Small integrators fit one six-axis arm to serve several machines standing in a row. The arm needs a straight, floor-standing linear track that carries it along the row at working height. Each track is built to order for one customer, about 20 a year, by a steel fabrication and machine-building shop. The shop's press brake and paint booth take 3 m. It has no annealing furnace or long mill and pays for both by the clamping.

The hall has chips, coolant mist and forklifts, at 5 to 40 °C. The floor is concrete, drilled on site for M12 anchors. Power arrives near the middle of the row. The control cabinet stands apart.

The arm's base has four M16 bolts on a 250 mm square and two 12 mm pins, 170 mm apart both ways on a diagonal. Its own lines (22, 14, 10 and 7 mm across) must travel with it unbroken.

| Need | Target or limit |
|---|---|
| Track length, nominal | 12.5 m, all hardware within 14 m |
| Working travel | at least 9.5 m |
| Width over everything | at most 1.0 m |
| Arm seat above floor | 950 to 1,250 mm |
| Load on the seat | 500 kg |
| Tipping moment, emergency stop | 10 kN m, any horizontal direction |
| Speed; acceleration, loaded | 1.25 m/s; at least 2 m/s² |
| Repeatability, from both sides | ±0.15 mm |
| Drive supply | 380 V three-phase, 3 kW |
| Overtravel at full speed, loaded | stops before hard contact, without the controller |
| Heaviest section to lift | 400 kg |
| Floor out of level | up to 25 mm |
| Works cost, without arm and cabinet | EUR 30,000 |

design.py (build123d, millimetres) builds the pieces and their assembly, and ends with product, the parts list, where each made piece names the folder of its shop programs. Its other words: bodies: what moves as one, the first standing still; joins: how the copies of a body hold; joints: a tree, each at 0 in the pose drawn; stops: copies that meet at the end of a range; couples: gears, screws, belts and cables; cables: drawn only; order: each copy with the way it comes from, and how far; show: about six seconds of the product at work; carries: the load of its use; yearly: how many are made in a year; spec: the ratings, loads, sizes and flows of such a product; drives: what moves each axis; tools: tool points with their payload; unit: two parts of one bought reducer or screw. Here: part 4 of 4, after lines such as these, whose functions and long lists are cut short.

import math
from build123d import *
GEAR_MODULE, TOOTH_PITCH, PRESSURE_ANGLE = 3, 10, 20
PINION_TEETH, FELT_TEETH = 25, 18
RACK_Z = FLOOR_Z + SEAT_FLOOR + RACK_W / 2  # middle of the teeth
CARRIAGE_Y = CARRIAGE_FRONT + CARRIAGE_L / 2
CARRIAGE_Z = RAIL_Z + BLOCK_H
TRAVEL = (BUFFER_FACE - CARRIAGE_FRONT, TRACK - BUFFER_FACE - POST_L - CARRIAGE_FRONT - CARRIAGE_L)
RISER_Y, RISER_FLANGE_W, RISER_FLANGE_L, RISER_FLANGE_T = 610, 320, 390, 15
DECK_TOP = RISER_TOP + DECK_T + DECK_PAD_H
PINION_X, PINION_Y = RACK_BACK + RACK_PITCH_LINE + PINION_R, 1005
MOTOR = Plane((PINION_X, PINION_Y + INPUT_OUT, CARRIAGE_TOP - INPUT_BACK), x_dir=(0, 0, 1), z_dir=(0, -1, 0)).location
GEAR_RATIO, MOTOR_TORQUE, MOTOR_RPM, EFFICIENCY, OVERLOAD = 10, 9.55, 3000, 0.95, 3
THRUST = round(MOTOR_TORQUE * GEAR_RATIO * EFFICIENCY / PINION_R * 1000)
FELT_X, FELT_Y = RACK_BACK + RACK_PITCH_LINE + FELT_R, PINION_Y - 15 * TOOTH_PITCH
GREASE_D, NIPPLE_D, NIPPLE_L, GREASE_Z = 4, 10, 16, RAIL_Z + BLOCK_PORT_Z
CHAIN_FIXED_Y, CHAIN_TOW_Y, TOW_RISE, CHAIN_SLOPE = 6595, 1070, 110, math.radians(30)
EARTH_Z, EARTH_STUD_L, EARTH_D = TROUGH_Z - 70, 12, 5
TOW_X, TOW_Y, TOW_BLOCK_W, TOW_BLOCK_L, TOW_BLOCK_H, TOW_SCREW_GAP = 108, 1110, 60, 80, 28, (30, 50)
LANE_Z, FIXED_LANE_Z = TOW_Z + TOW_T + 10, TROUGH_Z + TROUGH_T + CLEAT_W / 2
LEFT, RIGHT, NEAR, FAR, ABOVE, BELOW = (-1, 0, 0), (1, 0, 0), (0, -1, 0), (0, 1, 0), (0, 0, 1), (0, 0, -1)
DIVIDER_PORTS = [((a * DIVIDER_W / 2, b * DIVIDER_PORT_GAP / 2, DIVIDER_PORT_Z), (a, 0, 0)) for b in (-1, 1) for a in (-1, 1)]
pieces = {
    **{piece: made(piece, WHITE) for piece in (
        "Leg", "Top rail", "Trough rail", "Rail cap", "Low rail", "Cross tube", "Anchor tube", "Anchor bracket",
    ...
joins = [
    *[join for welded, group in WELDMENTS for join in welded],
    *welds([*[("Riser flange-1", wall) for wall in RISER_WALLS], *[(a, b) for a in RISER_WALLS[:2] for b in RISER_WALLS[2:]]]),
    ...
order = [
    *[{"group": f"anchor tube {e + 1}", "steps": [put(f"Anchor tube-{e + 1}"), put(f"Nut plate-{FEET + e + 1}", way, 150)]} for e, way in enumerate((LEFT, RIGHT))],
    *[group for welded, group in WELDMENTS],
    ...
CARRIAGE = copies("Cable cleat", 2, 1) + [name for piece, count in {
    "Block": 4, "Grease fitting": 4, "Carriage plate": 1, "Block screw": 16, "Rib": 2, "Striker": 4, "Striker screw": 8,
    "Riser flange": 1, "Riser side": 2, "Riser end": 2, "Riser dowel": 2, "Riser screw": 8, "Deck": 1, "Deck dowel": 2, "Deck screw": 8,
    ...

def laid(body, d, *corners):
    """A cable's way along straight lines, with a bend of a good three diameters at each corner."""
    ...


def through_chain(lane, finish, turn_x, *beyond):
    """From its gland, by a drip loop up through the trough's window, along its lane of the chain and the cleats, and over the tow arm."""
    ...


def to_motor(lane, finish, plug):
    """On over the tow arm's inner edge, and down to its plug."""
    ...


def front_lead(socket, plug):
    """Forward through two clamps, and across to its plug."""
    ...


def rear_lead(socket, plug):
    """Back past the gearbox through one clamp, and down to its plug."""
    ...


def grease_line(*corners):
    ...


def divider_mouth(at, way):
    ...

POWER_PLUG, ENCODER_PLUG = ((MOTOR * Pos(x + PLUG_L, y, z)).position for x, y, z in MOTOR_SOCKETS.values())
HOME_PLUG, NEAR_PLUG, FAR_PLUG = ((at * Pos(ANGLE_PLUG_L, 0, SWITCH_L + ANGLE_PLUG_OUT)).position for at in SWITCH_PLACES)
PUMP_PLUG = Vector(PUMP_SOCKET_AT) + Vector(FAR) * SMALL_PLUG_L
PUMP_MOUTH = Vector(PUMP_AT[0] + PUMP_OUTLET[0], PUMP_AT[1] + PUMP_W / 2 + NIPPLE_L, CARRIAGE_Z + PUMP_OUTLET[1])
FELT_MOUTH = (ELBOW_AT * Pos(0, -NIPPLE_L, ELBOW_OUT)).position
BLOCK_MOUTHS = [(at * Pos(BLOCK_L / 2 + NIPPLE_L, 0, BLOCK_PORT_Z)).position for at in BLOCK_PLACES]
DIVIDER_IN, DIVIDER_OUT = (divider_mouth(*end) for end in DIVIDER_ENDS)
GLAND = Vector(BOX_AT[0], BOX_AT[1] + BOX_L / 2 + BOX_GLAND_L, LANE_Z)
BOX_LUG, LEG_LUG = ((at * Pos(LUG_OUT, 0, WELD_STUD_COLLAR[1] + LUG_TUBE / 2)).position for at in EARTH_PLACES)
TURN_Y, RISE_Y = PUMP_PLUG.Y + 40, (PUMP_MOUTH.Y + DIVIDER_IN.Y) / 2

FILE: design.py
# The cabinet (isolator, servo drive, 24 V supply, PLC, safety relay) stands apart and plugs into the socket box.
# Supply rails:
#   380 V three-phase from the servo drive, 6 A rated and 18 A peak: the motor, by the power cable (4 x 2.5 mm2 with earth, screened)
#   24 V 1 A from the drive's brake output: the spring-applied brake, by a pair of 0.75 mm2 in the power cable
#   5 V 0.2 A from the drive's encoder input: the absolute encoder, by the encoder cable (three screened pairs)
#   24 V 2 A from the cabinet's supply: the junction box, by the signal cable (8 x 0.34 mm2); from there one lead each to the
#   lubricator (a PLC output, 0.3 A), the home switch (a PLC input) and the two overtravel switches (two channels each, to the safety relay)
# The arm is fed by its own controller, through the four lanes that are kept for its motor cable, encoder cable, earth lead and air hose.
# A breaker and the drive's overload model guard the motor, and a fuse of 2 A the signal cable.
# The power cable's earth core ends on the motor's case. A lead of 6 mm2 ties the socket box to the stand; the serrated nuts and
# bolts bond beds and troughs to the stands, and the bare splice faces and the rails bond module to module.
# The cell's stop buttons and gate switches make the drive brake, then open both of its safe-torque-off channels, and the brake falls in.
# An overtravel switch opens those channels and the brake's 24 V at once, through the safety relay, whatever the drive does.
# The lubricator pumps fluid grease, NLGI 00, through the divider to the four blocks and the felt pinion.
cables = [
    to_motor(1, "orange rubber", POWER_PLUG),
    to_motor(2, "green rubber", ENCODER_PLUG),
    through_chain(0, "grey rubber", TOW_X, (TOW_X, CHAIN_TOW_Y - 20, LANE_Z), GLAND + (0, 30, 0), GLAND),
    front_lead(0, HOME_PLUG),
    front_lead(1, NEAR_PLUG),
    front_lead(2, PUMP_PLUG),
    rear_lead(3, FAR_PLUG),
    {"d": EARTH_D, "finish": "#9ab818 plastic", "through": laid("frame", EARTH_D, BOX_LUG, BOX_LUG - (0, 40, 0), LEG_LUG + (0, 60, 0), LEG_LUG)},
    grease_line(PUMP_MOUTH, (PUMP_MOUTH.X, RISE_Y, PUMP_MOUTH.Z), (DIVIDER_IN.X, RISE_Y, GREASE_Z), DIVIDER_IN),
    *[grease_line(divider_mouth(*port), (mouth.X, divider_mouth(*port).Y, GREASE_Z), mouth) for port, mouth in zip(DIVIDER_PORTS, BLOCK_MOUTHS)],
    grease_line(DIVIDER_OUT, DIVIDER_OUT + (0, 25, 0), FELT_MOUTH - (0, 25, 0), FELT_MOUTH),
]

product = {
    "name": "Raised seventh-axis robot track, 12.5 m",
    "yearly": 20,
    "pieces": pieces,
    "bodies": {
        "frame": ["Leg-1"],
        "carriage": CARRIAGE,
        "pinion": ["Gearbox output-1", "Key-1", "Pinion-1", "Pinion washer-1", "Pinion bolt-1"],
        "rotor": ["Servo rotor-1", "Gearbox input-1", "Hub screw-1"],
        "felt pinion": ["Felt pinion-1"],
    },
    "joins": joins,
    "joints": [
        # The range runs from buffer to buffer; the limit switches trip 300 before each, and the controller's limits lie just inside them
        {"name": "travel", "type": "slide", "on": "frame", "moves": "carriage", "at": [0, CARRIAGE_Y, CARRIAGE_Z], "axis": FAR, "range": TRAVEL},
        {"name": "pinion", "type": "hinge", "on": "carriage", "moves": "pinion", "at": [PINION_X, PINION_Y, RACK_Z], "axis": ABOVE},
        {"name": "rotor", "type": "hinge", "on": "carriage", "moves": "rotor", "at": list(MOTOR.position), "axis": FAR},
        {"name": "felt pinion", "type": "hinge", "on": "carriage", "moves": "felt pinion", "at": [FELT_X, FELT_Y, RACK_Z], "axis": ABOVE},
    ],
    # The buffers take the drive's full push and a knock at jog speed; from full speed the limit switches and the brake stop the carriage short of them
    "stops": [
        {"joint": "travel", "at": TRAVEL[0], "between": ["Carriage plate-1", "Buffer-1"]},
        {"joint": "travel", "at": TRAVEL[1], "between": ["Carriage plate-1", "Buffer-3"]},
    ],
    "couples": [
        {"follows": "pinion", "drive": "travel", "ratio": 360 / (PINION_TEETH * TOOTH_PITCH), "between": ["Pinion-1", "Rack-1"]},
        {"follows": "felt pinion", "drive": "travel", "ratio": 360 / (FELT_TEETH * TOOTH_PITCH), "between": ["Felt pinion-1", "Rack-1"]},
        {"follows": "rotor", "drive": "pinion", "ratio": GEAR_RATIO, "between": ["Gearbox input-1", "Gearbox output-1"], "unit": True},
    ],
    "drives": [{"joint": "travel", "by": ["Servo motor-1", "Servo rotor-1"], "rated": THRUST, "peak": OVERLOAD * THRUST, "speed": MOTOR_RPM / 60 / GEAR_RATIO * PINION_TEETH * TOOTH_PITCH, "brake": True}],
    "tools": [{"on": "Deck-1", "at": [0, RISER_Y, DECK_TOP], "payload_kg": 500}],
    "cables": cables,
    "order": order,
    "show": [{"move": {"travel": -50}, "seconds": 0.5}, {"move": {"travel": 5750}, "seconds": 5.5}],
    "carries": [{"on": ["Deck-1"], "newtons": 4900}],
    # The mass is an estimate: bed 105 kg a metre, five stands of 258 kg, chain and trough 100 kg, carriage 140 kg
    "spec": {"grams": 2840000, "volts": 380, "watts": 3000},
}
